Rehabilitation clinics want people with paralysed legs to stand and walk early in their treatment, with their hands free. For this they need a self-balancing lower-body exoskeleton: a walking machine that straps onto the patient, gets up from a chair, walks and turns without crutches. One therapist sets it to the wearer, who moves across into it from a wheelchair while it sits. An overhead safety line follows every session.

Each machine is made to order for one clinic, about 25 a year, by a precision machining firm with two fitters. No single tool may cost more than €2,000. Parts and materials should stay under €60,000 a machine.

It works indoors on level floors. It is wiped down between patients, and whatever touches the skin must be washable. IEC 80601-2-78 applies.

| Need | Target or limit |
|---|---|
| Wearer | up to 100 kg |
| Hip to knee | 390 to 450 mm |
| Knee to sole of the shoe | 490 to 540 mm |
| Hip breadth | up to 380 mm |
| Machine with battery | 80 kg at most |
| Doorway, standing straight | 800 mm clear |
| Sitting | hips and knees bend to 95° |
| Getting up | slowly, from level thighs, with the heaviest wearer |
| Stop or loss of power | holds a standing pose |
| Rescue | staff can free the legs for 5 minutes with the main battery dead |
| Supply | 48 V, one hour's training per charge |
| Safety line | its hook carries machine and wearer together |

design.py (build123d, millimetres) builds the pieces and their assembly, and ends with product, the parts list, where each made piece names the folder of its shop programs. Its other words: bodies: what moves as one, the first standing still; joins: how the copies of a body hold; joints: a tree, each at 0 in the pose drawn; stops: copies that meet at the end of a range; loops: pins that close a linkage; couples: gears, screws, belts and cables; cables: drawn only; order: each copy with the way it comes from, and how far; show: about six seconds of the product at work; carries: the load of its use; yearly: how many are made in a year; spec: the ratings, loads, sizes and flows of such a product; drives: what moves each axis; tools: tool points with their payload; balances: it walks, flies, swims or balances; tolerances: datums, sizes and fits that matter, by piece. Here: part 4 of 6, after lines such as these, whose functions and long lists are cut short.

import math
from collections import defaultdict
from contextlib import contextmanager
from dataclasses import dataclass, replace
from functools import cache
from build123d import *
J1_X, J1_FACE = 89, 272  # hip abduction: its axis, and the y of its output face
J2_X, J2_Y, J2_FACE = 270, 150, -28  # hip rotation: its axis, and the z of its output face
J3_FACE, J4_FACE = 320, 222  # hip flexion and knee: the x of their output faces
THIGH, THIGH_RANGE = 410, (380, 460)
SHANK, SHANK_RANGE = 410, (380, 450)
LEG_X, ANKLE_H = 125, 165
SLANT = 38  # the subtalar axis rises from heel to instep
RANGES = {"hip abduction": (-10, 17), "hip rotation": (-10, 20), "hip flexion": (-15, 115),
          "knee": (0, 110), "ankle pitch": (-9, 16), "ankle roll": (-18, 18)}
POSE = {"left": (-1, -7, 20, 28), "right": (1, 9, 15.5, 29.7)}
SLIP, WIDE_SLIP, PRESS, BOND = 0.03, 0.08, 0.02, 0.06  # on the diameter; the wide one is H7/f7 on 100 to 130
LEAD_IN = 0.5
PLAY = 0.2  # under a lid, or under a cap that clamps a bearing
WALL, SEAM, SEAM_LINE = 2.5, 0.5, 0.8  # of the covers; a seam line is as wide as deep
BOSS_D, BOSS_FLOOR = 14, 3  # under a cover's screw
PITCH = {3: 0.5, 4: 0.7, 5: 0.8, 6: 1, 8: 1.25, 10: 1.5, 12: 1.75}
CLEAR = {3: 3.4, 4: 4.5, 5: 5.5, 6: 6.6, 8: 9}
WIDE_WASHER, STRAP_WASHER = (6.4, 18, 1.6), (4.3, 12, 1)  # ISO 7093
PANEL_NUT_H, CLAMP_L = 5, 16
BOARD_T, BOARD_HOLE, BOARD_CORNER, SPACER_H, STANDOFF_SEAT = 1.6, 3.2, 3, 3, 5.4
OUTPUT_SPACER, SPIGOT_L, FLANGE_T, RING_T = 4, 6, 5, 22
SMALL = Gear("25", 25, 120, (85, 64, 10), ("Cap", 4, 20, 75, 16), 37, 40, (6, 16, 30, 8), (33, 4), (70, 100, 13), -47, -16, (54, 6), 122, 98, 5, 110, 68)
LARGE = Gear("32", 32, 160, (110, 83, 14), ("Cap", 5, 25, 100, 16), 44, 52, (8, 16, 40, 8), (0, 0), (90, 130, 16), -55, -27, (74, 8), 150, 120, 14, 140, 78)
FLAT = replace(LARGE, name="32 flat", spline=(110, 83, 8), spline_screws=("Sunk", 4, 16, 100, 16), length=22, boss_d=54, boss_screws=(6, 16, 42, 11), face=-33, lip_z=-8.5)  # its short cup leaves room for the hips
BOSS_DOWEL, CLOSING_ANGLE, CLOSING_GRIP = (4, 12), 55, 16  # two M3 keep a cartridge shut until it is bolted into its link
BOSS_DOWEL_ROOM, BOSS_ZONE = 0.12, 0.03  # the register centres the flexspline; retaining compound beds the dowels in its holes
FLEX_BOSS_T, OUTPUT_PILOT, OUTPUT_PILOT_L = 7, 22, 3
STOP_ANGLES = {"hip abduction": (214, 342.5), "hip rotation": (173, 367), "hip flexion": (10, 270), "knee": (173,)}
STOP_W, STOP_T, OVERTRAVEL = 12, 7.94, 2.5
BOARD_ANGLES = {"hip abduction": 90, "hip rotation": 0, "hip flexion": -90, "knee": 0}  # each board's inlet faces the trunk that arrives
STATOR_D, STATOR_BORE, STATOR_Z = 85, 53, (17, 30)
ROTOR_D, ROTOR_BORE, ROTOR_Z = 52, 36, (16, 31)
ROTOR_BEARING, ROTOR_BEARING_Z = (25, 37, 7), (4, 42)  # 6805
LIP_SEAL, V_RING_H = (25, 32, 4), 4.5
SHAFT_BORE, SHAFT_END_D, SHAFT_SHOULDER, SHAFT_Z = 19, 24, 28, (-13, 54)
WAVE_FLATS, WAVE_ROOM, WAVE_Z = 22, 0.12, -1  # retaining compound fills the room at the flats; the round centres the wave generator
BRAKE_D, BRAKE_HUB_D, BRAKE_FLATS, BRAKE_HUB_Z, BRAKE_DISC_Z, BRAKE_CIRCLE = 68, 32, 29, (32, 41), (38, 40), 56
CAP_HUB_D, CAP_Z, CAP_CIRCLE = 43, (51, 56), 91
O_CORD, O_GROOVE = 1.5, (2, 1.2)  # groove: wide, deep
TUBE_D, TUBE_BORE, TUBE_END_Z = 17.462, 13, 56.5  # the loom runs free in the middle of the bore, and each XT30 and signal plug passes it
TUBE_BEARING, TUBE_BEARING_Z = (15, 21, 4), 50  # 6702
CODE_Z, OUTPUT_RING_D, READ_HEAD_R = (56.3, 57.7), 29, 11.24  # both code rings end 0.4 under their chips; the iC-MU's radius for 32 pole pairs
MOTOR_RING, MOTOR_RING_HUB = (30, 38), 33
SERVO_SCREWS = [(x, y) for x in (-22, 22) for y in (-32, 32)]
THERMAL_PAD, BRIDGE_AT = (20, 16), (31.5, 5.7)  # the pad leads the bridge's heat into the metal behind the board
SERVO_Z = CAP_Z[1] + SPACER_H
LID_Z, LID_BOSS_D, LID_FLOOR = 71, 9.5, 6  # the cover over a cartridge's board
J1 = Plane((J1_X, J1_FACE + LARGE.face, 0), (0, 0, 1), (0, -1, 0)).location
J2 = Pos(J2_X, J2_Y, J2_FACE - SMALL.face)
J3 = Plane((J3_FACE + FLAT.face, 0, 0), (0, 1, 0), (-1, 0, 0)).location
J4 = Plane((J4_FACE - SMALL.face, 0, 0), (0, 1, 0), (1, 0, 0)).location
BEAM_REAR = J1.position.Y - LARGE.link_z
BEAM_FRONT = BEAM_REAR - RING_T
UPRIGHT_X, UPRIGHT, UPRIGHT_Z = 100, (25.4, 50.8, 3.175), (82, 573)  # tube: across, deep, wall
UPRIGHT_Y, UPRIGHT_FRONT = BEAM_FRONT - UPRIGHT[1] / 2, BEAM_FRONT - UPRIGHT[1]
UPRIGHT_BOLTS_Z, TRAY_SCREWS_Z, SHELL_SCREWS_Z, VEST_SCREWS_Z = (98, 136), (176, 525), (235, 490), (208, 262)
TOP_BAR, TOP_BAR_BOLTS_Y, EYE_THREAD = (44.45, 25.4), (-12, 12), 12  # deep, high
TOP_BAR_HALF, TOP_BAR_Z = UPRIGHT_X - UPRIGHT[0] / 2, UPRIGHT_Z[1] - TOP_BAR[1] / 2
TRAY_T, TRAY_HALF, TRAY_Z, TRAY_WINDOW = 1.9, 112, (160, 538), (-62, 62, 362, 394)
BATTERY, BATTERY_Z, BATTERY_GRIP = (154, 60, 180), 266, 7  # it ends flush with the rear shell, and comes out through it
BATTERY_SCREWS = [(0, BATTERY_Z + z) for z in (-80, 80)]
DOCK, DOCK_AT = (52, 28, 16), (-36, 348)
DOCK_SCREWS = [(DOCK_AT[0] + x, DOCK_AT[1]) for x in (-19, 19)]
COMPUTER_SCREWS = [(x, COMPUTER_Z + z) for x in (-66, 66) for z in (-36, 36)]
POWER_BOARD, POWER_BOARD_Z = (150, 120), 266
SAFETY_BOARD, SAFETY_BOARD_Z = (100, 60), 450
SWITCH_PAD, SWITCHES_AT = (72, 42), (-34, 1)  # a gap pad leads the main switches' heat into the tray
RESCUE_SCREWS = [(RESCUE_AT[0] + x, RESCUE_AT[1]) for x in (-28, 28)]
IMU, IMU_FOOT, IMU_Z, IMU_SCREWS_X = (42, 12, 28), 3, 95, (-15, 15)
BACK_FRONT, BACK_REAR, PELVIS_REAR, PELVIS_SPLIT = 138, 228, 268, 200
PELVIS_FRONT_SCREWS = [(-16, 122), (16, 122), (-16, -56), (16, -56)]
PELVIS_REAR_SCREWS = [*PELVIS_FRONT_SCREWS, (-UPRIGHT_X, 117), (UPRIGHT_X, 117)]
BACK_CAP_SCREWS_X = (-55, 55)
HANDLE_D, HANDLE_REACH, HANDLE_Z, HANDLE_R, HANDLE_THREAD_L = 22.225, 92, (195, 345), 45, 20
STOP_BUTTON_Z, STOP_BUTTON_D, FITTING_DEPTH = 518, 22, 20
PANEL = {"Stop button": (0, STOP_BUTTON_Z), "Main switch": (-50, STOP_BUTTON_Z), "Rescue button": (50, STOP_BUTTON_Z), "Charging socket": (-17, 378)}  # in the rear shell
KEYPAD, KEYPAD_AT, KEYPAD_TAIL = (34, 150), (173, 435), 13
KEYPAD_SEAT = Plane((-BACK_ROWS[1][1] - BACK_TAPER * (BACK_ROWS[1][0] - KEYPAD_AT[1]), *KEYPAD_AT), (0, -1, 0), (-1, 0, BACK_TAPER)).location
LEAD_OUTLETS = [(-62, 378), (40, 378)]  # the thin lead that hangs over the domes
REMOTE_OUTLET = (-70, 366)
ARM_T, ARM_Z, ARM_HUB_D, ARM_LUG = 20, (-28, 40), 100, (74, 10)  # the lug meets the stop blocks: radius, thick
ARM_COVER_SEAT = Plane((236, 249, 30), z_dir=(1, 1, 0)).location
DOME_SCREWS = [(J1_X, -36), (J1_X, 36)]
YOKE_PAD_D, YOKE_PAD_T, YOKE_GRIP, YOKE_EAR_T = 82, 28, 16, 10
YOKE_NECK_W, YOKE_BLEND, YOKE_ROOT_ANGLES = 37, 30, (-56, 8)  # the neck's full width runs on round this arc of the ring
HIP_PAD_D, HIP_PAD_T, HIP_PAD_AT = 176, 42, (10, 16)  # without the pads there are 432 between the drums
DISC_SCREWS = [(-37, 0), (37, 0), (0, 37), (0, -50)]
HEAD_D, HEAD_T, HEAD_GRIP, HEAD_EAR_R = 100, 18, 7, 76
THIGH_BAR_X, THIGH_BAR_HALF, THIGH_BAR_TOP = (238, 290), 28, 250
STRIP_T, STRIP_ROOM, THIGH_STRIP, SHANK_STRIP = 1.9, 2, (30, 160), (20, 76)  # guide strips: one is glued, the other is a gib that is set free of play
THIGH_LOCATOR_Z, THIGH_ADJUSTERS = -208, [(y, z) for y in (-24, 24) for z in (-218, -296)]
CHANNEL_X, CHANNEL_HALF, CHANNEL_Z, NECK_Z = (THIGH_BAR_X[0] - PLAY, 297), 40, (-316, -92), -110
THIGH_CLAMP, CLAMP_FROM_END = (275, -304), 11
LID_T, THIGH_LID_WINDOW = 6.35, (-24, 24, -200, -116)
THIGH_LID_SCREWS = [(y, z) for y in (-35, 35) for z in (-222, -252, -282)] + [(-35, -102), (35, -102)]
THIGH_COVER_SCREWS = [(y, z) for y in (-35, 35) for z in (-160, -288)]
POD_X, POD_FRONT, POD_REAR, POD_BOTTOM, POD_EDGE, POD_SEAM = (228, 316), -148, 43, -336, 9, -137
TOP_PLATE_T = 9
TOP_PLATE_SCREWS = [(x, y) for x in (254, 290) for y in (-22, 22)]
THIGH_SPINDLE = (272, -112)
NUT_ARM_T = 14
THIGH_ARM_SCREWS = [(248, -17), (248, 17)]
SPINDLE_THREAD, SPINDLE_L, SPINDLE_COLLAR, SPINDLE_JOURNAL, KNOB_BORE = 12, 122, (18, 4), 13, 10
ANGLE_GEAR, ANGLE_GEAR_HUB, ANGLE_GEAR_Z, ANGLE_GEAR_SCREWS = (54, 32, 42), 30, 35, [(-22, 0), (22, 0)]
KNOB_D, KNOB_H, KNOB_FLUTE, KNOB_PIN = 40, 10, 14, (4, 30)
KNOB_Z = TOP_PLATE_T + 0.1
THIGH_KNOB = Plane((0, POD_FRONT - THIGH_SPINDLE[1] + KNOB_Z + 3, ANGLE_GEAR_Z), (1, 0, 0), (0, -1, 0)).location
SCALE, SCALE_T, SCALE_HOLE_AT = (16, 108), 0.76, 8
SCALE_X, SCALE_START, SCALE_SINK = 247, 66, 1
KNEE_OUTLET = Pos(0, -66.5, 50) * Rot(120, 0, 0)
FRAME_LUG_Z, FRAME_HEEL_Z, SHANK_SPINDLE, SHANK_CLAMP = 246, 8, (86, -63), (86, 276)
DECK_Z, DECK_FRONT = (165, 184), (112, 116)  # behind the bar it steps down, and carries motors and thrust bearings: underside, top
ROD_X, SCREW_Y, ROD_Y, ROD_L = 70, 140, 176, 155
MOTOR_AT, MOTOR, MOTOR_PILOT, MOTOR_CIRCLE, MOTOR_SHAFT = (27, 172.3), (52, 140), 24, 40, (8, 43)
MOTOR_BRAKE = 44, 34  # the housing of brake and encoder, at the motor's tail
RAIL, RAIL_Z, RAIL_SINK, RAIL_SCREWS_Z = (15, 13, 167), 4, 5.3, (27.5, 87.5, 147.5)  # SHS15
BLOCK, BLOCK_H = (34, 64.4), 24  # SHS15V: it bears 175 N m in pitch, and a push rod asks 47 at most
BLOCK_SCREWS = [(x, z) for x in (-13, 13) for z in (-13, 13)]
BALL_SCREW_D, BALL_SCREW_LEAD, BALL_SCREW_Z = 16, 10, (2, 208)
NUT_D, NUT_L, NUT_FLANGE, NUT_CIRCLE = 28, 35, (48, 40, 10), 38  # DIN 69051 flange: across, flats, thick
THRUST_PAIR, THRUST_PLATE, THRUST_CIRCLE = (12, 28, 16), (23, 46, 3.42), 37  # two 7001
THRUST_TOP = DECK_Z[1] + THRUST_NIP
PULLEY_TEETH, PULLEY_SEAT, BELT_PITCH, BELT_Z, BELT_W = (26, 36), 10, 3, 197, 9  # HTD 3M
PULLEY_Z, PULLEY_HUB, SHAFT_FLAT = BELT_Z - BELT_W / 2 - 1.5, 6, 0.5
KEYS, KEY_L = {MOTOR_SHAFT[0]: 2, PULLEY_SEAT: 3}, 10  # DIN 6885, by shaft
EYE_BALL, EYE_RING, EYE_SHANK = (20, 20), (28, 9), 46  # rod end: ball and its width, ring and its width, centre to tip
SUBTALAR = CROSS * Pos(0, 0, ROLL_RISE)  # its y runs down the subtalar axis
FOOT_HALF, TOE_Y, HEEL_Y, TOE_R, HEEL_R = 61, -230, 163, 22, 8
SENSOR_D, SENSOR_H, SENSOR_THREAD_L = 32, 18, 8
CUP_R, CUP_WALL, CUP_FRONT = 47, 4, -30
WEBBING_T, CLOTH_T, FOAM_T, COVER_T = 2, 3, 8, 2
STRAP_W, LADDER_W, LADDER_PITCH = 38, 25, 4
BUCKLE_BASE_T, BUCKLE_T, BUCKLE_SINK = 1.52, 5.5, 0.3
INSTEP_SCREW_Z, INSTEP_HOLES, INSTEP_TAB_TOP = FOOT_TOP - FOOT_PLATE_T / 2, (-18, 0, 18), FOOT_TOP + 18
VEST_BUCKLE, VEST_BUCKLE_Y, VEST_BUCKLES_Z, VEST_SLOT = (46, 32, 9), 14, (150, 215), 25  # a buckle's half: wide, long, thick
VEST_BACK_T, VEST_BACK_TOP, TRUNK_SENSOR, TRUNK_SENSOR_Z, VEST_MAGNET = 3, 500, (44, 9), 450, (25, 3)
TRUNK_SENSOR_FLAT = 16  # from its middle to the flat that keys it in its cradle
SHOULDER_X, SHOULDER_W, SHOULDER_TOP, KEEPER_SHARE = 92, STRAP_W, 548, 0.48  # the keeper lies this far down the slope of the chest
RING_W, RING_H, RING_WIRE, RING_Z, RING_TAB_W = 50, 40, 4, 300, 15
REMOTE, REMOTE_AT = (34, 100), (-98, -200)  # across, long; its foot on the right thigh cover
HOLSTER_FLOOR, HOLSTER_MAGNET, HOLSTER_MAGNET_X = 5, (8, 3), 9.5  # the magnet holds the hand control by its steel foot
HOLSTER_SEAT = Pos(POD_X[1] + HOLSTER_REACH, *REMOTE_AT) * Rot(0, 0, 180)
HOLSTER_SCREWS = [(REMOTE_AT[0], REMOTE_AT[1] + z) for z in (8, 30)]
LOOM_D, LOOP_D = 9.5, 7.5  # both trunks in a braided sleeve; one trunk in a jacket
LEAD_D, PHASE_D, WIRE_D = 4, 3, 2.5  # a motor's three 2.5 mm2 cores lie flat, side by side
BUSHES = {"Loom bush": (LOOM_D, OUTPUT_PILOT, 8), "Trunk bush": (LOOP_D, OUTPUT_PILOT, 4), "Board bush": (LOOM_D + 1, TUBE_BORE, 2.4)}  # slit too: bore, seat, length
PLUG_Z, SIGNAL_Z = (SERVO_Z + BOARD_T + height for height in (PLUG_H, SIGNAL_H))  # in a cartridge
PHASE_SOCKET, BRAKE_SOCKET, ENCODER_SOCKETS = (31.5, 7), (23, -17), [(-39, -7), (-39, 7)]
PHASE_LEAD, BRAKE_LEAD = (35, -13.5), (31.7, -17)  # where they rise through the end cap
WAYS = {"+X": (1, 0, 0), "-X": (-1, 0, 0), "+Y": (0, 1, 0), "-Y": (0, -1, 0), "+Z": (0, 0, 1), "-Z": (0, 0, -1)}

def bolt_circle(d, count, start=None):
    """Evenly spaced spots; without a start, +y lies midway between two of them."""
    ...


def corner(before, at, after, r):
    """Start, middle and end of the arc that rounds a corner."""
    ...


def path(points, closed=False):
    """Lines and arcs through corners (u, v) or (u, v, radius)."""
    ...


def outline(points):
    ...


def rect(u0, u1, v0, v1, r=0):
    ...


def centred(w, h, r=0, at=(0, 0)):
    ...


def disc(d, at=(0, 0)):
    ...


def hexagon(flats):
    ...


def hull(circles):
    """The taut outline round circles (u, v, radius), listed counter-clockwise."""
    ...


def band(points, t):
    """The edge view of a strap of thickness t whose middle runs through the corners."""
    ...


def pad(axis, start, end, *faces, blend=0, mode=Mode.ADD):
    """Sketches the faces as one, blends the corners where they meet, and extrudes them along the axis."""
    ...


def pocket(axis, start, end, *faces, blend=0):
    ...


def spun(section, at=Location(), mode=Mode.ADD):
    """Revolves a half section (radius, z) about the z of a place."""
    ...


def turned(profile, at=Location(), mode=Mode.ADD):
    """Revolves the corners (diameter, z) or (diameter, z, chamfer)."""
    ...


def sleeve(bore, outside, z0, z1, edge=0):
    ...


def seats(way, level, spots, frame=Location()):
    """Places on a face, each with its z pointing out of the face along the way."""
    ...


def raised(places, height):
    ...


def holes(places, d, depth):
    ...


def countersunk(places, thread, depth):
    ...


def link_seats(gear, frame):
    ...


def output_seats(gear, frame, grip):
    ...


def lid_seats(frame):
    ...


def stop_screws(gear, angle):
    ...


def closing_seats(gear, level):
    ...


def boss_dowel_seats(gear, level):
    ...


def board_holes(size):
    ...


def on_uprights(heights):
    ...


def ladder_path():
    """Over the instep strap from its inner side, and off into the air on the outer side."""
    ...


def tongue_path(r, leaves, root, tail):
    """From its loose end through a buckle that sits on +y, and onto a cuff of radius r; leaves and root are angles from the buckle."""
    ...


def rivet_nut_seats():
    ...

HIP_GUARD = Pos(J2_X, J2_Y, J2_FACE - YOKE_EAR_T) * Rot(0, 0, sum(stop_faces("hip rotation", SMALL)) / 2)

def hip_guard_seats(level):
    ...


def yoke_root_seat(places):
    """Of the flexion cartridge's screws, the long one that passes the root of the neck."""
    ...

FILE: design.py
def make_v_ring_seal():
    """Grips the cable tube; its lip runs on the end of the hollow rotor shaft."""
    d, lip = TUBE_D - 0.5, V_RING_H + 0.2
    with BuildPart() as piece:
        turned([(d, 0), (d + 5, 0), (d + 5, 2.6), (d + 1.6, 2.8), (d + 4.6, lip), (d + 3, lip), (d, 3)])
    return piece.part


def make_output_encoder_ring():
    """Its hub holds the inner ring of the tube's bearing against the shoulder."""
    bore, low = TUBE_BEARING[0] + BOND, TUBE_BEARING_Z + TUBE_BEARING[2]
    with BuildPart() as piece:
        sleeve(bore, bore + 1.8, low, CODE_Z[0])
        sleeve(bore, OUTPUT_RING_D, *CODE_Z)
    return piece.part


def make_motor_encoder_ring():
    """Its hub brings the poles out round the output's ring."""
    (inside, outside), (low, high) = MOTOR_RING, CODE_Z
    with BuildPart() as piece:
        turned([(SHAFT_END_D, CAP_Z[0]), (MOTOR_RING_HUB, CAP_Z[0]), (MOTOR_RING_HUB, low), (outside, low), (outside, high), (inside, high), (inside, SHAFT_Z[1]), (SHAFT_END_D, SHAFT_Z[1])])
    return piece.part


def make_thermal_pad(size):
    with BuildPart() as piece:
        pad("Z", 0, SPACER_H, centred(*size))
    return piece.part


def make_o_ring(gear):
    with BuildPart() as piece:
        Torus((gear.roller[1] - O_CORD) / 2, O_CORD / 2)
    return piece.part


def make_circular_spline(gear):
    (outside, inside, width), (head, thread, _, circle, count) = gear.spline, gear.spline_screws
    places = seats("-Z", -width, bolt_circle(circle, count))
    with BuildPart() as piece:
        sleeve(inside, outside - PRESS, -width, 0, 0.3)
        if head == "Sunk":
            countersunk(places, thread, width)
        else:
            holes(places, CLEAR[thread], width)
    return piece.part


def make_flexspline(gear):
    cup, floor, (thread, _, circle, count) = gear.spline[1] - 0.4, -gear.length, gear.boss_screws
    boss, bore, top = gear.boss_d - PRESS, gear.boss_d / 2, floor + FLEX_BOSS_T
    with BuildPart() as piece:
        turned([(bore, floor), (boss, floor), (boss, top - 1), (cup, top - 1), (cup, WAVE_Z), (cup - 1.6, WAVE_Z), (cup - 1.6, top), (bore, top)])
        holes(seats("+Z", top, bolt_circle(circle, count)), CLEAR[thread], FLEX_BOSS_T)
        for place in boss_dowel_seats(gear, top):
            holes([place], BOSS_DOWEL[0] + BOSS_DOWEL_ROOM, FLEX_BOSS_T)
    return piece.part


def make_wave_generator(gear):
    d, front = gear.spline[1] - 2.2, 1 - gear.spline[2]
    with BuildPart() as piece:
        pad("Z", front, WAVE_Z, disc(d))
        pad("Z", SHAFT_Z[0], WAVE_Z, disc(30))
        pocket("Z", SHAFT_Z[0], WAVE_Z, disc(SHAFT_END_D) & centred(WAVE_FLATS, d))
    return piece.part


def make_stator():
    low, high = STATOR_Z
    with BuildPart() as piece:
        sleeve(STATOR_BORE, STATOR_D - BOND, low, high)
        sleeve(STATOR_BORE + 3, STATOR_D - 7, low - 5, high + 5, 1.5)
    return piece.part


def make_brake_body():
    """Coil, springs, armature and the fixed plate, with the gap in which the disc runs."""
    (low, high), bore = BRAKE_DISC_Z, CAP_HUB_D + 0.2
    with BuildPart() as piece:
        turned([(bore, low - 1.5), (BRAKE_D, low - 1.5), (BRAKE_D, CAP_Z[0]), (bore, CAP_Z[0]), (bore, high + 0.1), (BRAKE_D - 6, high + 0.1), (BRAKE_D - 6, low - 0.1), (bore, low - 0.1)])
        holes(BRAKE_THREADS, 3, 7)
    return piece.part


def make_brake_disc():
    with BuildPart() as piece:
        pad("Z", *BRAKE_DISC_Z, disc(BRAKE_D - 8))
        pocket("Z", *BRAKE_DISC_Z, disc(BRAKE_HUB_D + 0.06) & centred(BRAKE_FLATS + 0.06, BRAKE_D))
    return piece.part


def make_ankle_motor():
    (d, length), (tail, reach), bore = MOTOR, MOTOR_BRAKE, MOTOR_SHAFT[0] + 0.06
    with BuildPart() as piece:
        turned([(0, -length), (tail, -length, 2), (tail, reach - length), (d, reach - length, 2), (d, 0, 1),
                (MOTOR_PILOT - SLIP, 0), (MOTOR_PILOT - SLIP, 2), (bore, 2), (bore, -30.1), (0, -30.1)])
        holes(MOTOR_THREADS, 4, 8)
    return piece.part


def key_plan(d):
    return hull([(0, BELT_Z + side * (KEY_L - KEYS[d]) / 2, KEYS[d] / 2) for side in (-1, 1)])


def keyway_floor(d):
    return 0.6 * KEYS[d] - d / 2


def pulley_seat(d, end, level=0):
    """A keyway for the torque, and a flat for the set screw that holds the pulley endwise; level is the shaft's z = 0."""
    pocket("Z", end - 2 * PULLEY_HUB, end, rect(-d, d, d / 2 - SHAFT_FLAT, d))
    pocket("Y", -d, keyway_floor(d), Pos(0, -level) * key_plan(d))


def make_key(d):
    with BuildPart() as piece:
        pad("Y", keyway_floor(d) - KEYS[d], keyway_floor(d), key_plan(d))
    return piece.part


def make_ankle_motor_shaft():
    d, length = MOTOR_SHAFT
    with BuildPart() as piece:
        turned([(0, -30), (d, -30), (d, length, LEAD_IN), (0, length)])
        pulley_seat(d, length, DECK_Z[0])
    return piece.part


def pulley_d(teeth):
    return teeth * BELT_PITCH / math.pi - 0.76


def make_pulley(teeth, bore, flanges):
    d, low, high = pulley_d(teeth), BELT_Z - BELT_W / 2 - 0.5, BELT_Z + BELT_W / 2 + 0.5
    with BuildPart() as piece:
        sleeve(bore, d, low, high)
        holes(seats("+Z", high, bolt_circle(d - 0.6, teeth)), 1.8, high - low)
        for z in (low - 1, high)[:flanges]:
            sleeve(bore, d + 4, z, z + 1)
        sleeve(bore, 19, high, high + PULLEY_HUB)
        holes([PULLEY_SET_SCREW], 3, 9.5)
        pocket("Z", low - 1, high + PULLEY_HUB, rect(-KEYS[bore] / 2, KEYS[bore] / 2, keyway_floor(bore) - KEYS[bore] - PLAY, 0))
    return piece.part


def make_belt():
    motor, screw = (*MOTOR_AT, pulley_d(PULLEY_TEETH[0]) / 2), (ROD_X, SCREW_Y, pulley_d(PULLEY_TEETH[1]) / 2)
    with BuildPart() as piece:
        pad("Z", -BELT_W / 2, BELT_W / 2, hull([(x, y, r + 1.3) for x, y, r in (motor, screw)]))
        pocket("Z", -BELT_W / 2, BELT_W / 2, hull([motor, screw]))
    return piece.part


def make_ball_screw():
    (low, high), shoulder, journal = BALL_SCREW_Z, THRUST_TOP - THRUST_PAIR[2], THRUST_PAIR[0]
    with BuildPart() as piece:
        turned([(0, low), (BALL_SCREW_D, low, 1), (BALL_SCREW_D, shoulder), (journal, shoulder), (journal, PULLEY_Z), (PULLEY_SEAT, PULLEY_Z), (PULLEY_SEAT, high, LEAD_IN), (0, high)])
        pulley_seat(PULLEY_SEAT, high)
        holes(BALL_SCREW_END, 6, 13)
    return piece.part


def make_ball_nut():
    d, flats, t = NUT_FLANGE
    with BuildPart() as piece:
        pad("Z", 0, t, disc(d) & centred(d + 2, flats))
        pad("Z", -NUT_L, 0, disc(NUT_D - SLIP))
        pocket("Z", -NUT_L, t, disc(BALL_SCREW_D + 0.06), *(disc(CLEAR[5], spot) for spot in bolt_circle(NUT_CIRCLE, 4)))
    return piece.part


def make_nut(d, flats, height):
    with BuildPart() as piece:
        pad("Z", 0, height, hexagon(flats))
        pocket("Z", 0, height, disc(d))
    return piece.part


def rail_section(play=0):
    half, high = RAIL[0] / 2 + play, RAIL[1] + play
    side = [(half, 0), (half, 5 + play), (half - 1.5, 6.5 + play), (half - 1.5, 8.5 - play), (half, 10 - play), (half, high)]
    return outline(side + [(-x, y) for x, y in side[::-1]])


def make_rail():
    places = seats("+Y", RAIL[1], [(0, z) for z in RAIL_SCREWS_Z])
    with BuildPart() as piece:
        pad("Z", RAIL_Z, RAIL_Z + RAIL[2], rail_section())
        holes(places, CLEAR[4], RAIL[1])
        holes(places, 7.5, RAIL_SINK)
    return piece.part


def make_rail_block():
    wide, long = BLOCK
    with BuildPart() as piece:
        pad("Z", -long / 2, long / 2, rect(-wide / 2, wide / 2, 3, BLOCK_H))
        pocket("Z", -long / 2, long / 2, rail_section(SLIP))
        holes(BLOCK_THREADS, 4, 5)
    return piece.part


def make_rod_end():
    d, width = EYE_RING
    with BuildPart() as piece:
        pad("X", -width / 2, width / 2, disc(d))
        turned([(0, -EYE_SHANK), (10, -EYE_SHANK, 0.8), (10, -12), (0, -12)])
        Sphere(EYE_BALL[0] / 2 + SLIP, rotation=(0, 90, 0), mode=Mode.SUBTRACT)
    return piece.part


def make_rod_end_ball():
    d, width = EYE_BALL
    with BuildPart() as piece:
        Sphere(d / 2)
        Cylinder(6.3, width)
        Cylinder(5.02, width, mode=Mode.SUBTRACT)
    return piece.part


def make_angle_gear_case():
    """z = 0 as on the length spindle. It stands on two feet, with the output's hub between them."""
    (wide, deep, high), room = ANGLE_GEAR, ANGLE_GEAR_HUB / 2 + 1.5
    with BuildPart() as piece:
        pad("Z", TOP_PLATE_T, TOP_PLATE_T + high, centred(wide, deep, 3))
        chamfer(piece.faces().sort_by(Axis.Z)[-1].edges(), 2)
        pocket("Y", -deep, deep, rect(-room, room, 0, KNOB_Z + KNOB_H + 3))
        pocket("Z", 0, ANGLE_GEAR_Z, disc(KNOB_BORE - 2 + 2 * SLIP))
        pocket("Y", -deep, 10.1, disc(KNOB_BORE + SLIP, (0, ANGLE_GEAR_Z)))
        holes(ANGLE_GEAR_THREADS, 4, 13)
    return piece.part


def make_angle_gear_output():
    hub, tip = KNOB_Z + KNOB_H + 2.9, ANGLE_GEAR_Z - KNOB_BORE / 2 - 0.5
    with BuildPart() as piece:
        turned([(KNOB_BORE, KNOB_Z, LEAD_IN), (ANGLE_GEAR_HUB, KNOB_Z), (ANGLE_GEAR_HUB, hub), (KNOB_BORE - 2, hub), (KNOB_BORE - 2, tip), (0, tip), (0, hub - 2.5), (KNOB_BORE, hub - 2.5)])
        pocket("Y", -ANGLE_GEAR_HUB, ANGLE_GEAR_HUB, disc(KNOB_PIN[0] + 0.1, (0, KNOB_Z + KNOB_H / 2)))
    return piece.part


def make_angle_gear_input():
    with BuildPart() as piece:
        pad("Z", THIGH_KNOB.position.Y - 10, KNOB_Z + KNOB_H, disc(KNOB_BORE - SLIP))
        pocket("Y", -KNOB_BORE, KNOB_BORE, disc(KNOB_PIN[0] - 0.01, (0, KNOB_Z + KNOB_H / 2)))
    return piece.part


def make_puck(d, height, edge=0.3):
    """Magnets, sensors and buttons that are plain discs."""
    with BuildPart() as piece:
        turned([(0, 0), (d, 0), (d, height, edge), (0, height)])
    return piece.part


def make_trunk_sensor():
    d, height = TRUNK_SENSOR
    with BuildPart() as piece:
        add(make_puck(d, height, 2))
        pocket("Z", 0, height, rect(-d, d, -d, -TRUNK_SENSOR_FLAT))
    return piece.part


def make_force_sensor():
    with BuildPart() as piece:
        turned([(0, 0), (SENSOR_D, 0), (SENSOR_D, SENSOR_H - 1, 0.5), (16, SENSOR_H - 1), (16, SENSOR_H), (0, SENSOR_H)])
        holes(SENSOR_THREADS, 6, SENSOR_THREAD_L)
    return piece.part


def make_case(size, screws, at):
    """Battery dock, computer or rescue pack, with M4 threads in the face that lies on the tray."""
    with BuildPart() as piece:
        pad("Y", 0, size[1], centred(size[0], size[2], 5, at))
        chamfer(piece.faces().sort_by(Axis.Y)[-1].edges(), 2)
        holes(seats("-Y", 0, screws), 4, 8)
    return piece.part


def make_battery():
    """It plugs onto its dock, and has two finger recesses to pull it by."""
    wide, deep, high = BATTERY
    with BuildPart() as piece:
        pad("Y", 0, deep, centred(wide, high, 5, (0, BATTERY_Z)))
        chamfer(piece.faces().sort_by(Axis.Y)[-1].edges(), 1)
        pocket("Y", 0, DOCK[1], centred(DOCK[0] + 1, DOCK[2] + 1, at=DOCK_AT))
        pocket("Y", deep - 12, deep, *(centred(16, 70, 7, (x, BATTERY_Z)) for x in (-38, 38)))
        holes(seats("+Y", deep, BATTERY_SCREWS), CLEAR[6], deep)
        holes(seats("+Y", deep, BATTERY_SCREWS), 12, deep - BATTERY_GRIP)
    return piece.part


def make_imu():
    with BuildPart() as piece:
        pad("Y", -IMU_FOOT, 0, centred(IMU[0], IMU[2], 3))
        pad("Y", -IMU[1], 0, centred(18, IMU[2], 3))
        holes(seats("+Y", 0, [(x, 0) for x in IMU_SCREWS_X]), CLEAR[5], IMU_FOOT)
    return piece.part


def make_eye_bolt():
    with BuildPart() as piece:
        turned([(0, -20), (EYE_THREAD, -20, 1), (EYE_THREAD, 0), (30, 0), (30, 4), (20, 10), (0, 10)])
        with Locations(Pos(0, 0, 28)):
            Torus(21, 6, rotation=(90, 0, 0))
    return piece.part


def make_stop_button():
    with BuildPart() as piece:
        turned([(0, -32), (STOP_BUTTON_D, -32), (STOP_BUTTON_D, 0), (30, 0), (30, 6), (20, 6), (20, 12), (36, 12), (36, 22, 4), (0, 22)])
    return piece.part


def make_panel_fitting():
    """Main switch, rescue button or charging socket, nearly flush with the shell."""
    with BuildPart() as piece:
        turned([(0, -FITTING_DEPTH), (STOP_BUTTON_D, -FITTING_DEPTH), (STOP_BUTTON_D, 0), (26, 0), (26, 2, 1), (17, 2), (17, 1), (0, 1)])
    return piece.part


def make_keypad():
    with BuildPart() as piece:
        pad("Z", 0, 1, centred(*KEYPAD, 8))
        pad("Z", 1, 2, *(disc(15, (0, y)) for y in range(-55, 56, 22)))
    return piece.part


def make_remote():
    d, length = REMOTE
    with BuildPart() as piece:
        spun(outline([(0, 0), (d / 2, 0, 4), (d / 2, length - 44, 30), (d / 2 + 4, length - 26, 30), (d / 2 + 4, length, 14), (0, length)]))
    return piece.part


def make_buckle_base(wide, long):
    with BuildPart() as piece:
        pad("Z", 0, BUCKLE_BASE_T, centred(long, wide, 4))
    return piece.part


def make_buckle_frame(wide, long, tongue):
    with BuildPart() as piece:
        pad("Z", BUCKLE_BASE_T, BUCKLE_T, centred(long, wide, 4))
        pocket("Z", 0, BUCKLE_T, rect(4 - long / 2, -2, 4 - wide / 2, wide / 2 - 4, 2))
        pocket("Z", 0, BUCKLE_BASE_T + WEBBING_T + PLAY, centred(2 * long, tongue + 2 * PLAY))
    return piece.part


def make_ladder(corners, plain):
    """A moulded strap with teeth for the ratchet, but for a plain length at its root."""
    middle = Wire(path(corners))
    spots = [(middle.position_at(at / middle.length), middle.tangent_at(at / middle.length)) for at in range(LADDER_PITCH, int(middle.length - plain), LADDER_PITCH)]
    notch = outline([(0, -0.3), (-3, -1.3), (0, -1.3)])
    with BuildPart() as piece:
        pad("Z", -LADDER_W / 2, LADDER_W / 2, band(corners, WEBBING_T))
        pocket("Z", 3 - LADDER_W / 2, LADDER_W / 2 - 3, *(Plane(spot, way, (0, 0, 1)) * notch for spot, way in spots))
    return piece.part


def make_ladder_strap():
    with BuildPart() as piece:
        add(make_ladder(ladder_path(), 26))
        pocket("X", -2 * FOOT_HALF, 0, disc(CLEAR[4], (INSTEP_SCREW_Z, 0)))
    return piece.part


def make_ankle_ladder():
    return make_ladder(tongue_path(CUP_R, 45, 85, 30), 22)


def make_buckle_lever(wide, long):
    with BuildPart() as piece:
        pad("Z", BUCKLE_T, BUCKLE_T + 7, rect(3, long / 2 + 14, -0.3 * wide, 0.3 * wide, 3))
        chamfer(piece.faces().sort_by(Axis.Z)[-1].edges(), 1.5)
    return piece.part


def make_vest_buckle(side):
    """One half of a side-release buckle, with the slot for its webbing."""
    wide, long, t = VEST_BUCKLE
    with BuildPart() as piece:
        pad("Z", 0, t, outline([(0, -wide / 2), (side * long, -wide / 2, 6), (side * long, wide / 2, 6), (0, wide / 2)]))
        chamfer(piece.faces().sort_by(Axis.Z)[-1].edges(), 2)
        pocket("Z", 0, t, centred(4, STRAP_W + 2, 1, (side * VEST_SLOT, 0)), *(centred(14, 8, 3, (side * 11, y)) for y in (-13, 13)))
        pocket("Z", 0, WEBBING_T, rect(side * VEST_SLOT, side * long, -STRAP_W / 2 - 1, STRAP_W / 2 + 1))
    return piece.part


def make_strap_slider(long, t):
    """Adjuster or keeper of a shoulder strap."""
    with BuildPart() as piece:
        pad("Z", 0, t, centred(SHOULDER_W + 8, long, t + 1))
        pocket("Z", 0, t, *(centred(SHOULDER_W, 4, 1.5, (0, side * 0.25 * long)) for side in (-1, 1)))
    return piece.part

def make_strap_ring():
    with BuildPart() as piece:
        for inset, mode in ((0, Mode.ADD), (RING_WIRE, Mode.SUBTRACT)):
            x, y = RING_W / 2 - inset, RING_H / 2 - inset
            pad("Z", 0, RING_WIRE, outline([(-x, -y, 17 - inset), (x, -y, 17 - inset), (x, y, 6 - inset), (-x, y, 6 - inset)]), mode=mode)
        fillet(piece.faces().filter_by(Axis.Z).edges(), 1.8)
    return piece.part


BRAKE_THREADS = seats("+Z", CAP_Z[0], bolt_circle(BRAKE_CIRCLE, 3, 90))
ANGLE_GEAR_THREADS = seats("-Z", TOP_PLATE_T, ANGLE_GEAR_SCREWS)
MOTOR_THREADS = seats("+Z", 0, bolt_circle(MOTOR_CIRCLE, 4))
BALL_SCREW_END = seats("-Z", BALL_SCREW_Z[0], [(0, 0)])
BLOCK_THREADS = seats("+Y", BLOCK_H, BLOCK_SCREWS)
SENSOR_THREADS = seats("+Z", SENSOR_H, [(0, 0)]) + seats("-Z", 0, [(0, 0)])
PULLEY_SET_SCREW = seats("+Y", 9.5, [(0, BELT_Z + (BELT_W + PULLEY_HUB + 1) / 2)])[0]


# ================================================================ bodies, copies and the order of assembly
PLACES, BODIES, STEPS = defaultdict(list), defaultdict(list), [[]]
JOINS, JOINTS, STOPS, LOOPS, COUPLES, DRIVES, CABLES = [], [], [], [], [], [], []
FLAT_X = Plane.YZ.location  # lays a flat piece across x
FLAT_Y = Plane.XZ.location  # across y, with its top face forward


def numbers(vector):
    return [round(v, 5) for v in vector]


class Link:
    """A body, and the frame in which its pieces are placed. On the right side every place is mirrored."""

    def __init__(self, name, frame, side="left"):
        self.name, self.frame, self.side = name, frame, side
        self.hand = side.capitalize()

    def at(self, place, name=None):
        """The same body in another frame or, with a name, a new body."""
        return Link(f"{self.side} {name}" if name else self.name, self.frame * place, self.side)

    def point(self, spot=(0, 0, 0)):
        p = (self.frame * Pos(*spot)).position
        return p if self.side == "left" else Vector(-p.X, p.Y, p.Z)

    def way(self, direction):
        return (self.point(WAYS.get(direction, direction)) - self.point()).normalized()

    def unmirrored(self):
        """The frame in which a piece really lies that serves both legs without being symmetric."""
        return Link(self.name, Plane(self.point(), self.way("+X" if self.side == "left" else "-X"), self.way("+Z")).location)

    def copy(self, piece, place=Location(), flip="X"):
        """flip: the piece's own axis across which it is symmetric, or mirrored for the right side."""
        here = self.at(place)
        x, z = (here.way(("-" if self.side == "right" and flip == axis else "+") + axis) for axis in "XZ")
        PLACES[piece].append(Plane(here.point(), x, z).location)
        BODIES[self.name].append(f"{piece}-{len(PLACES[piece])}")
        return BODIES[self.name][-1]

    def step(self, copies, way=None, travel=0):
        STEPS[-1].append({"put": copies, **({"from": numbers(self.way(way)), "travel": travel} if way else {})})

    def put(self, piece, way=None, travel=0, place=Location(), flip="X", **joins):
        """One copy, its step, and its joins, such as glue=other."""
        name = self.copy(piece, place, flip)
        self.step([name], way, travel)
        JOINS.extend([name, other, kind] for kind, other in joins.items())
        return name

    def screws(self, piece, places, travel=None):
        """Copies that come in along the z of their places, in one step."""
        names = [self.copy(piece, place) for place in places]
        self.at(places[0]).step(names, "+Z", travel or int(piece.rpartition("x")[2]) + 20)
        return names

    @contextmanager
    def group(self, name, way, travel):
        """What is put inside is built aside, and then comes in as one."""
        STEPS.append([])
        yield
        steps = STEPS.pop()
        STEPS[-1].append({"group": f"{self.side} {name}", "steps": steps})
        self.step([f"@{self.side} {name}"], way, travel)

    def joint(self, name, kind, on, axis, spot=(0, 0, 0), **more):
        sense = -1 if self.side == "right" and kind != "slide" else 1
        JOINTS.append({"name": f"{self.side} {name}", "type": kind, "on": on.name, "moves": self.name,
                       "at": numbers(self.point(spot)), "axis": numbers(self.way(axis) * sense), **more})
        return JOINTS[-1]["name"]


AXES = {"hip abduction": Axis((J1_X, J1_FACE, 0), (0, -1, 0)), "hip rotation": Axis((J2_X, J2_Y, J2_FACE), (0, 0, 1)),
        "hip flexion": Axis((J3_FACE, 0, 0), (-1, 0, 0)), "knee": Axis((J4_FACE, 0, 0), (1, 0, 0)),
        "ankle pitch": Axis((0, 0, 0), (-1, 0, 0)), "ankle roll": Axis.Y.located(SUBTALAR)}


def swing(name, angle):
    axis = AXES[name]
    return Pos(axis.position) * Location((0, 0, 0), tuple(axis.direction), angle) * Pos(-axis.position)


def stance(side):
    """A leg's six angles, and the frames of its links from the hip axis down."""
    angles = dict(zip(AXES, POSE[side]))
    frames, frame = {}, Location()
    for link, move in (("hip arm", "hip abduction"), ("hip yoke", "hip rotation"), ("thigh", "hip flexion"), ("thigh slider", THIGH), ("shank slider", "knee"), ("shank", SHANK)):
        frames[link] = frame = frame * (swing(move, angles[move]) if move in AXES else Pos(LEG_X * (link == "shank"), 0, -move))
    up = Plane(frame.inverse()).z_dir
    angles["ankle roll"] = math.degrees(math.asin(up.X / math.cos(math.radians(SLANT))))
    rolled_up = Plane(swing("ankle roll", angles["ankle roll"])).z_dir
    angles["ankle pitch"] = math.degrees(math.atan2(up.Y, up.Z) - math.atan2(rolled_up.Y, rolled_up.Z))
    frames["ankle cross"] = frame * swing("ankle pitch", angles["ankle pitch"])
    frames["foot"] = frames["ankle cross"] * swing("ankle roll", angles["ankle roll"])
    return angles, frames


HIP_H = ANKLE_H - min(stance(side)[1]["foot"].position.Z for side in POSE)
PELVIS = Link("pelvis", Pos(0, 0, HIP_H))
# At the joint: rated and peak torque, speed, as the controller limits them. The frameless motor gives 1.45 and 4.7 N m and 4600 rpm,
# through a gear of 75% efficiency, of which the flat one is rated for 151 N m; the ankle motors give 0.9 and 2.7 N m and 4250 rpm, on levers of 173 mm in pitch and 55 mm in roll.
RATINGS = {"hip abduction": (174, 350, 115), "hip rotation": (87, 180, 115), "hip flexion": (151, 220, 172),
           "knee": (87, 217, 230), "ankle pitch": (120, 180, 168), "ankle roll": (55, 80, 170)}


def seated(side):
    """The lengths are set with the machine seated."""
    return {f"{side} {name}": 90 - angle for name, angle in list(zip(AXES, POSE[side]))[2:]}


class Leg:
    def __init__(self, side):
        self.side, self.hand = side, side.capitalize()
        self.angles, frames = stance(side)
        self.pelvis = Link("pelvis", PELVIS.frame, side)
        self.arm, self.yoke, self.thigh, self.upper, self.lower, self.shank, self.cross, self.foot = (self.pelvis.at(f, name) for name, f in frames.items())
        self.hinge("hip abduction", self.pelvis, self.arm)
        self.hinge("hip rotation", self.arm, self.yoke)
        self.hinge("hip flexion", self.yoke, self.thigh)
        self.upper.joint("thigh length", "slide", self.thigh, "-Z", (sum(THIGH_BAR_X) / 2, 0, THIGH_BAR_TOP - 50), range=[v - THIGH for v in THIGH_RANGE], after=seated(side))
        self.hinge("knee", self.upper, self.lower)
        self.shank.joint("shank length", "slide", self.lower, "-Z", (SHANK_SPINDLE[0], 0, FRAME_LUG_Z), range=[v - SHANK for v in SHANK_RANGE], after=seated(side))
        self.hinge("ankle pitch", self.shank, self.cross)
        self.hinge("ankle roll", self.cross, self.foot)

    def hinge(self, name, on, moves):
        moves.joint(name, "hinge", on, tuple(AXES[name].direction), tuple(AXES[name].position), range=[round(v - self.angles[name], 2) for v in RANGES[name]])

    def drive(self, name, by, **more):
        DRIVES.append({"joint": f"{self.side} {name}", "by": by, **dict(zip(("rated", "peak", "speed"), RATINGS[name])), **more})


def fit_bearing(piece, housing, shaft, z, way, travel):
    outer, inner = housing.copy(f"{piece} outer ring", Pos(0, 0, z)), shaft.copy(f"{piece} inner ring", Pos(0, 0, z))
    housing.step([outer, inner], way, travel)
    return outer, inner


def fit_grommets(link, d, places, wall):
    JOINS.extend([grommet, wall, "press"] for grommet in link.screws(f"Grommet {d}", places, 15))


def fit_board(link, piece, spots, screw="Cap screw M3x10", sheet=None):
    """A board over the link's z = 0, on spacers or on standoffs that are pressed into a sheet."""
    posts = link.screws("Clinch standoff" if sheet else "Board spacer", seats("+Z", 0, spots), 15)
    JOINS.extend([post, sheet, "press"] for post in posts if sheet)
    board = link.put(piece, "+Z", 20, Pos(0, 0, SPACER_H))
    link.screws(screw, seats("+Z", SPACER_H + BOARD_T, spots))
    return board


def fit_servo_board(link, metal):
    link.put("Thermal pad", "+Z", 15, Pos(*BRIDGE_AT), glue=metal)
    return fit_board(link, "Servo board", SERVO_SCREWS)


def motor_end(link, frame, name):
    """The frame of a cartridge's end cap, brake and board."""
    return link.at(frame * Rot(0, 0, BOARD_ANGLES[name])).unmirrored()


def fit_cartridge(leg, name, gear, frame, on, moves):
    """Builds a drive cartridge aside, and bolts it into the ring of its link."""
    case, out, rotor, rear, size = on.at(frame), moves.at(frame), on.at(frame, f"{name} rotor"), motor_end(on, frame, name), gear.size
    with case.group(f"{name} cartridge", "-Z", 110):
        housing = case.put(f"Motor housing {gear.name}")
        case.put("Lip seal", "-Z", 45, press=housing)
        stator = case.put("Stator", "+Z", 45, glue=housing)
        with rotor.group(f"{name} rotor", "+Z", 70):  # both bearings are pressed on by their inner rings, with the shaft on the anvil; the outer rings slide into their seats
            shaft = rotor.put("Rotor shaft")
            JOINS.append([fit_bearing("Rotor bearing", case, rotor, ROTOR_BEARING_Z[0], "-Z", 30)[1], shaft, "press"])
            magnets = rotor.put("Rotor", "+Z", 45, Pos(0, 0, ROTOR_Z[0]), glue=shaft)
            case.step([rear.copy("Brake"), rotor.copy("Brake disc")], "+Z", 25)
            JOINS.append([fit_bearing("Rotor bearing", case, rotor, ROTOR_BEARING_Z[1], "+Z", 20)[1], shaft, "press"])
        with case.group(f"{name} end cap", "+Z", 25):
            cap = rear.put("End cap")
            case.put("Wave washer", "-Z", 15, Pos(0, 0, ROTOR_BEARING_Z[1] + ROTOR_BEARING[2]))  # grease holds it in its seat
        rear.screws("Sunk screw M3x10", raised(BRAKE_THREADS, CAP_Z[1] - CAP_Z[0]))  # the shut brake is turned by the shaft until its holes meet the cap's
        case.screws("Button screw M3x10", seats("+Z", CAP_Z[1], bolt_circle(CAP_CIRCLE, 4, 0)))
        rotor.put("Motor encoder ring", "+Z", 15, glue=shaft)
        wave = rotor.put(f"Wave generator {gear.name}", "-Z", 45, glue=shaft)
        case.put(f"Circular spline {gear.name}", "-Z", 45)
        head, thread, length, circle, count = gear.spline_screws
        case.screws(f"{head} screw M{thread}x{length}", seats("-Z", -gear.spline[2], bolt_circle(circle, count)))
        case.put(f"O-ring {size}", "-Z", 15, Pos(0, 0, gear.spigot_z + 1.5 * O_GROOVE[0]))
        with case.group(f"{name} output", "-Z", 125):
            flange = out.put(f"Output flange {gear.name}")  # it takes all its dowels while it lies bare on the anvil
            out.put("Dowel 6x12", "-Z", 20, Pos(0, gear.output_circle[0] / 2, gear.face - 5), press=flange)
            for place in boss_dowel_seats(gear, -gear.length - BOSS_DOWEL[1] / 2):
                out.put("Dowel 4x12", "+Z", 30, place, press=flange)
            cup = out.put(f"Flexspline {gear.name}", "+Z", 30)
            thread, length, circle, count = gear.boss_screws
            out.screws(f"Cap screw M{thread}x{length}", seats("+Z", FLEX_BOSS_T - gear.length, bolt_circle(circle, count)), 60)
            tube = out.put(f"Cable tube {gear.name}", "+Z", 60, press=flange)
            out.put("V-ring seal", "+Z", 80, Pos(0, 0, SHAFT_Z[0] - V_RING_H), press=tube)
            JOINS.append([fit_bearing(f"Crossed roller {size}", case, out, gear.roller_z, "-Z", 30)[1], flange, "press"])
            case.unmirrored().put(f"Bearing housing {size}", "-Z", 35, shared_place(gear))
        case.unmirrored().screws("Cap screw M3x20", closing_seats(gear, gear.flange_z - CLOSING_GRIP))
        JOINS.append([fit_bearing("Tube bearing", rotor, out, TUBE_BEARING_Z, "+Z", 15)[1], tube, "press"])
        out.put("Output encoder ring", "+Z", 15, glue=tube)
        board = fit_servo_board(rear.at(Pos(0, 0, CAP_Z[1])), cap)
        if name != "knee":
            rear.put("Board bush", "+Z", 15, Pos(0, 0, SERVO_Z + (BOARD_T - BUSHES["Board bush"][2]) / 2), press=board)
    places = link_seats(gear, frame)
    if gear is FLAT:
        places.remove(root := yoke_root_seat(places))
        on.screws("Cap screw M5x55", raised([root], YOKE_NECK_W - RING_T), 120)
    on.screws("Cap screw M5x40", places, 120)
    for angle in STOP_ANGLES[name]:
        case.put(f"Stop block {size}", "-Z", 15, Pos(0, 0, gear.face + 1) * Rot(0, 0, angle), "Y")
        case.screws("Sunk screw M5x16", seats("-Z", gear.face + 1 - STOP_T, stop_screws(gear, angle)))
    COUPLES.append({"follows": rotor.joint(f"{name} rotor", "hinge", on, "+Z", (0, 0, sum(ROTOR_Z) / 2)), "drive": f"{leg.side} {name}",
                    "ratio": -gear.ratio, "between": [wave, cup], "unit": True})
    leg.drive(name, [stator, magnets], brake=True)
    cable(PHASE_D, (rear, (*PHASE_LEAD, STATOR_Z[1] + 5), (*PHASE_LEAD, PLUG_Z), (PHASE_SOCKET[0], PHASE_SOCKET[1] - 6, PLUG_Z), (*PHASE_SOCKET, PLUG_Z)))
    cable(WIRE_D, (rear, (*BRAKE_LEAD, BRAKE_DISC_Z[1] + 4), (*BRAKE_LEAD, SIGNAL_Z), (*BRAKE_SOCKET, SIGNAL_Z)))


def shared_place(gear):
    """The flat gear takes the bearing housing and the spacer of the long one."""
    return Pos(0, 0, FLAT.face - LARGE.face if gear is FLAT else 0)


def ready_output(gear, out):
    """The spacer that goes between a crossed roller and its link."""
    out.put(f"Output spacer {gear.size}", "-Z", 15, shared_place(gear))


def fit_output_bush(out, gear, piece, link):
    out.put(piece, "-Z", 35, Pos(0, 0, gear.face - OUTPUT_PILOT_L - BUSHES[piece][2]), press=link)


def course(*runs):
    """Corners, each with its body, from runs (link, corner, corner, ...)."""
    return [(link.name, link.point(spot)) for link, *spots in runs for spot in spots]


def cable(d, *runs, **more):
    lay(d, course(*runs), **more)


def lay(d, corners, bend=3.1, finish="black rubber"):
    """A cable along a course; bend is the radius at its corners, in diameters."""
    legs = [b[1] - a[1] for a, b in zip(corners, corners[1:])]
    needs = [0, *(math.tan(math.radians(a.get_angle(b)) / 2) + 1e-6 for a, b in zip(legs, legs[1:])), 0]
    through = [(*corners[0], legs[0])]
    for k in range(1, len(legs)):
        reach = needs[k] * min(bend * d, *(0.98 * legs[j].length / (needs[j] + needs[j + 1]) for j in (k - 1, k)))
        (name, spot), before, after = corners[k], legs[k - 1].normalized(), legs[k].normalized()
        apex = [(name, corner(spot - before, spot, spot + after, reach / needs[k])[1], before + after)] if needs[k] > 0.6 else []
        through += [(name, spot - before * reach, before), *apex, (name, spot + after * reach, after)]
    through.append((*corners[-1], legs[-1]))
    kept = [p for k, p in enumerate(through) if k in (0, len(through) - 1) or min((p[1] - through[k - 1][1]).length, (p[1] - through[-1][1]).length) > d / 2]
    CABLES.append({"d": d, "finish": finish, "through": [[name, numbers(p), numbers(way.normalized())] for name, p, way in kept]})


def fit_back_frame(legs):
    front = PELVIS.at(Pos(0, UPRIGHT_FRONT, 0))
    for leg in legs:
        side, x = leg.pelvis, UPRIGHT_X - UPRIGHT[0] / 2
        with side.group("upright", "-Y", 30):
            tube = side.put(f"{leg.hand} upright", place=Pos(UPRIGHT_X, UPRIGHT_Y, 0))
            for size, places in rivet_nut_seats():
                JOINS.extend([nut, tube, "press"] for nut in side.at(Pos(UPRIGHT_X, UPRIGHT_Y, 0)).screws(f"Rivet nut M{size}", places, 20))  # upset behind the wall
            side.put("Handle", "+X", 20, Pos(x + UPRIGHT[0], UPRIGHT_Y, HANDLE_Z[0]) * FLAT_Y, "Z")
            side.screws("Cap screw M8x20", seats("-X", x + UPRIGHT[0] - UPRIGHT[2], [(UPRIGHT_Y, z) for z in HANDLE_Z]), 50)
        side.screws("Cap screw M8x25", seats("-Y", BEAM_FRONT - UPRIGHT[2], [(UPRIGHT_X, z) for z in UPRIGHT_BOLTS_Z]), 90)
    PELVIS.put("Top bar", "+Z", 40, Pos(0, UPRIGHT_Y, TOP_BAR_Z))
    for leg in legs:
        leg.pelvis.screws("Cap screw M8x20", seats("+X", TOP_BAR_HALF + UPRIGHT[2], [(UPRIGHT_Y + y, TOP_BAR_Z) for y in TOP_BAR_BOLTS_Y]), 50)
    with PELVIS.group("tray", "-Y", 70):
        tray = front.put("Tray", place=FLAT_Y)
        JOINS.extend([nut, tray, "press"] for nut in front.screws("Rivet nut M6", seats("+Y", 0, BATTERY_SCREWS), 20))
        for piece, spots in (("Battery dock", DOCK_SCREWS), ("Computer", COMPUTER_SCREWS), ("Rescue pack", RESCUE_SCREWS)):
            front.put(piece, "+Y", 20)
            front.screws("Button screw M4x8", seats("-Y", -TRAY_T, spots))
        front.put("Switch pad", "-Y", 15, Pos(0, -TRAY_T, POWER_BOARD_Z) * FLAT_Y * Pos(*SWITCHES_AT), glue=tray)
        for piece, size, z in (("Power board", POWER_BOARD, POWER_BOARD_Z), ("Safety board", SAFETY_BOARD, SAFETY_BOARD_Z)):
            fit_board(front.at(Pos(0, -TRAY_T, z) * FLAT_Y), piece, board_holes(size), "Cap screw M3x5", tray)
    front.screws("Button screw M4x12", seats("-Y", -TRAY_T, on_uprights(TRAY_SCREWS_Z)))
    PELVIS.put("Inertial unit", "-Y", 30, Pos(0, BEAM_FRONT, IMU_Z))
    PELVIS.screws("Button screw M5x12", seats("-Y", BEAM_FRONT - IMU_FOOT, [(x, IMU_Z) for x in IMU_SCREWS_X]))


def fit_back_covers():
    PELVIS.put("Pelvis rear cover", "+Y", 80)
    PELVIS.screws("Button screw M5x12", seats("+Y", BEAM_REAR + BOSS_FLOOR, PELVIS_REAR_SCREWS), 45)
    PELVIS.put("Pelvis front cover", "-Y", 90)
    PELVIS.screws("Button screw M5x12", seats("-Y", BEAM_FRONT - BOSS_FLOOR, PELVIS_FRONT_SCREWS), 100)
    shell = PELVIS.put("Back front shell", "-Y", 60)
    PELVIS.screws("Button screw M4x16", seats("-Y", UPRIGHT_FRONT - TRAY_T - BOSS_FLOOR, on_uprights(SHELL_SCREWS_Z)), 45)
    PELVIS.put("Keypad", "-X", 10, KEYPAD_SEAT, glue=shell)
    with PELVIS.group("rear shell", "+Y", 50):
        shell = PELVIS.put("Back rear shell")
        for piece, place in zip(PANEL, seats("+Y", BACK_REAR, PANEL.values())):
            PELVIS.at(place).put(piece, "+Z", 40)
            PELVIS.at(place).put("Panel nut", "-Z", 40, Pos(0, 0, -WALL - PANEL_NUT_H))
        fit_grommets(PELVIS, LEAD_D, seats("+Y", BACK_REAR, [*LEAD_OUTLETS, REMOTE_OUTLET]), shell)
    PELVIS.screws("Button screw M4x12", seats("+Y", BEAM_FRONT + BOSS_FLOOR, on_uprights(SHELL_SCREWS_Z)))
    PELVIS.put("Battery", "+Y", 70, Pos(0, UPRIGHT_FRONT, 0))
    PELVIS.screws("Cap screw M6x20", seats("+Y", UPRIGHT_FRONT + BATTERY_GRIP, BATTERY_SCREWS), 80)
    PELVIS.put("Back cap", "+Z", 45)
    PELVIS.screws("Button screw M4x10", seats("+Z", UPRIGHT_Z[1] + BOSS_FLOOR, [(x, UPRIGHT_Y) for x in BACK_CAP_SCREWS_X]))
    PELVIS.put("Tether eye", "+Z", 35, Pos(0, UPRIGHT_Y, UPRIGHT_Z[1]))


def fit_hip(leg):
    arm, yoke = leg.arm, leg.yoke
    ready_output(LARGE, arm.at(J1))
    fit_output_bush(arm.at(J1), LARGE, "Loom bush", arm.put(f"{leg.hand} hip arm", "+Y", 20))
    arm.screws("Cap screw M6x30", output_seats(LARGE, J1, ARM_T))
    fit_cartridge(leg, "hip rotation", SMALL, J2, arm, yoke)
    arm.put(f"{leg.hand} turret cover", "+Z", 120)
    arm.screws("Cap screw M3x16", raised(lid_seats(J2), LID_FLOOR))
    ready_output(SMALL, yoke.at(J2))
    fit_output_bush(yoke.at(J2), SMALL, "Loom bush", yoke.put(f"{leg.hand} hip yoke", "-Z", 20))
    yoke.screws("Cap screw M6x30", output_seats(SMALL, J2, YOKE_GRIP))
    yoke.put("Hip guard", "-Z", 45, HIP_GUARD, "Y")
    yoke.at(HIP_GUARD).screws("Button screw M4x10", hip_guard_seats(-WALL))
    fit_cartridge(leg, "hip flexion", FLAT, J3, yoke, leg.thigh)
    drum = yoke.put(f"{leg.hand} hip drum", "-X", 130)
    yoke.screws("Cap screw M3x16", raised(lid_seats(J3), LID_FLOOR))
    yoke.put("Hip pad", "-X", 20, seats("-X", J3.position.X - LID_Z, [HIP_PAD_AT])[0], glue=drum)  # on hook-and-loop tape: it comes off for a broad wearer
    arm.put(f"{leg.hand} arm cover", "+Y", 110)
    for places in (seats("+Y", J1_FACE + ARM_T, DOME_SCREWS), [ARM_COVER_SEAT]):
        arm.screws("Button screw M4x10", raised(places, BOSS_FLOOR), 45)


def fit_spindle(link, name, place, way):
    turning = link.at(place, f"{name} spindle")
    turning.joint(f"{name} spindle", "hinge", link, "+Z", after=seated(link.side))
    return turning, turning.put("Length spindle", way, SPINDLE_L)


def fit_cross_pin(turning, shaft):
    turning.put("Dowel 4x30", "-Y", 45, Pos(0, KNOB_PIN[1] / 2, KNOB_Z + KNOB_H / 2) * FLAT_Y, press=shaft)


def fit_knob(turning, shaft):
    turning.put("Length knob", "+Z", 15, Pos(0, 0, KNOB_Z))
    fit_cross_pin(turning, shaft)


def fit_angle_gear(seat, turning, spindle):
    """Brings the thigh's knob to the front, which looks up when the machine sits."""
    knob = seat.at(THIGH_KNOB, "thigh knob")
    gear = [seat.copy("Angle gear case"), turning.copy("Angle gear output"), knob.copy("Angle gear input")]
    seat.step(gear, "+Z", 20)
    seat.screws("Cap screw M4x20", raised(ANGLE_GEAR_THREADS, TOP_PLATE_T), SPINDLE_L + 25)
    fit_cross_pin(turning, spindle)
    fit_knob(knob, gear[2])
    COUPLES.append({"follows": turning.name, "drive": knob.joint("thigh knob", "hinge", seat, "+Z", (0, 0, -12), after=seated(seat.side)), "ratio": 1, "between": gear[1:], "unit": True})


def declare_length(leg, name, arm, spindle, channel, gib, slider, sense):
    slide = next(j for j in JOINTS if j["name"] == f"{leg.side} {name} length")
    slide["holds_by"] = [gib, slider]
    STOPS.extend({"joint": slide["name"], "at": end, "between": [arm, channel]} for end in slide["range"])
    COUPLES.append({"follows": slide["name"], "drive": f"{leg.side} {name} spindle", "between": [arm, spindle],
                    "ratio": sense * (1 if leg.side == "left" else -1) * PITCH[SPINDLE_THREAD] / 360})


def fit_strips(link, piece, channel, half, clamp, gib):
    """gib: +1 if the loose strip lies at the rear and the strips run up from the clamp, -1 if in front and down."""
    fixed, loose = (link.at(Plane((clamp[0], side * back, clamp[1]), (side * gib, 0, 0), (0, -side, 0)).location) for side, back in ((-gib, half + STRIP_ROOM - BOND / 2), (gib, half + STRIP_T)))
    fixed.put(piece, "+Z", 15, glue=channel)
    return loose.put(piece, "+Z", 15)


def fit_thigh(leg):
    thigh, upper = leg.thigh, leg.upper
    ready_output(FLAT, thigh.at(J3))
    with thigh.group("thigh", "+X", 120):
        member = thigh.put("Thigh member", flip="Y")
        thigh.screws("Gib locator", seats("+Y", THIGH_BAR_HALF + STRIP_T, [(THIGH_CLAMP[0], THIGH_LOCATOR_Z)]), 20)
        gib = fit_strips(thigh, "Thigh guide strip", member, THIGH_BAR_HALF, THIGH_CLAMP, 1)
        with upper.group("thigh slider", "-X", 70):
            slider = upper.put("Thigh slider", flip="Y")
            arm = upper.put("Thigh nut arm", "+Z", 20, Pos(0, 0, THIGH_BAR_TOP + NUT_ARM_T / 2), "Z")
            upper.screws("Cap screw M5x25", seats("+Z", THIGH_BAR_TOP + NUT_ARM_T, THIGH_ARM_SCREWS))
            scale = upper.at(Pos(SCALE_X, SCALE_SINK - THIGH_BAR_HALF, SCALE_START) * FLAT_Y)
            scale.put("Length scale", "+Z", 15, glue=slider)
            scale.put("Wide washer M6", "+Z", 15, Pos(0, SCALE_HOLE_AT, SCALE_T))
            scale.screws("Button screw M6x12", [Pos(0, SCALE_HOLE_AT, SCALE_T + WIDE_WASHER[2])])
        thigh.put("Thigh lid", "-X", 20, Pos(CHANNEL_X[0] - LID_T, 0, 0) * FLAT_X)
        thigh.screws("Button screw M5x16", seats("-X", CHANNEL_X[0] - LID_T, THIGH_LID_SCREWS))
        with thigh.group("thigh top", "+Z", 130):
            thigh.put("Thigh top", place=Pos(THIGH_SPINDLE[0], 0, CHANNEL_Z[1]))
            turning, spindle = fit_spindle(thigh, "thigh", Pos(*THIGH_SPINDLE, CHANNEL_Z[1]), "-Z")
            fit_angle_gear(thigh.at(Pos(*THIGH_SPINDLE, CHANNEL_Z[1])), turning, spindle)
        thigh.screws("Sunk screw M5x20", seats("+Z", CHANNEL_Z[1] + TOP_PLATE_T, TOP_PLATE_SCREWS))
        thigh.screws("Gib adjuster", seats("-X", THIGH_BAR_X[0], THIGH_ADJUSTERS), 20)
        thigh.screws("Clamp screw M8x16", seats("+Y", THIGH_BAR_HALF + STRIP_T + CLAMP_L, [THIGH_CLAMP]))
        declare_length(leg, "thigh", arm, spindle, member, gib, slider, 1)
        fit_cartridge(leg, "knee", SMALL, J4, upper, leg.lower)
    thigh.screws("Cap screw M6x20", output_seats(FLAT, J3, HEAD_GRIP))
    fit_output_bush(thigh.at(J3), FLAT, "Trunk bush", member)
    fit_grommets(upper, LOOP_D, [J4 * KNEE_OUTLET], upper.put("Knee cap", "+X", 75, J4))
    upper.screws("Cap screw M3x16", raised(lid_seats(J4), LID_FLOOR))
    thigh.put(f"{leg.hand} thigh cover", "-Y", 190)
    thigh.screws("Button screw M4x10", seats("+X", CHANNEL_X[1] + BOSS_FLOOR, THIGH_COVER_SCREWS), 40)
    thigh.put(f"{leg.hand} hip disc", "+X", 30)
    thigh.screws("Button screw M4x10", seats("+X", J3_FACE + HEAD_T + BOSS_FLOOR, DISC_SCREWS))
    if leg.side == "right":
        holster = thigh.put("Remote holster", "+X", 15, HOLSTER_SEAT, "Y")
        thigh.screws("Tapping screw 3.9x13", seats("+X", POD_X[1] + BOSS_FLOOR, HOLSTER_SCREWS), 65)
        magnet = thigh.put("Holster magnet", "+Z", 50, HOLSTER_SEAT * Pos(HOLSTER_MAGNET_X, 0, -HOLSTER_MAGNET[1]), glue=holster)
        thigh.put("Hand control", "+Z", 50, HOLSTER_SEAT, magnet=magnet)
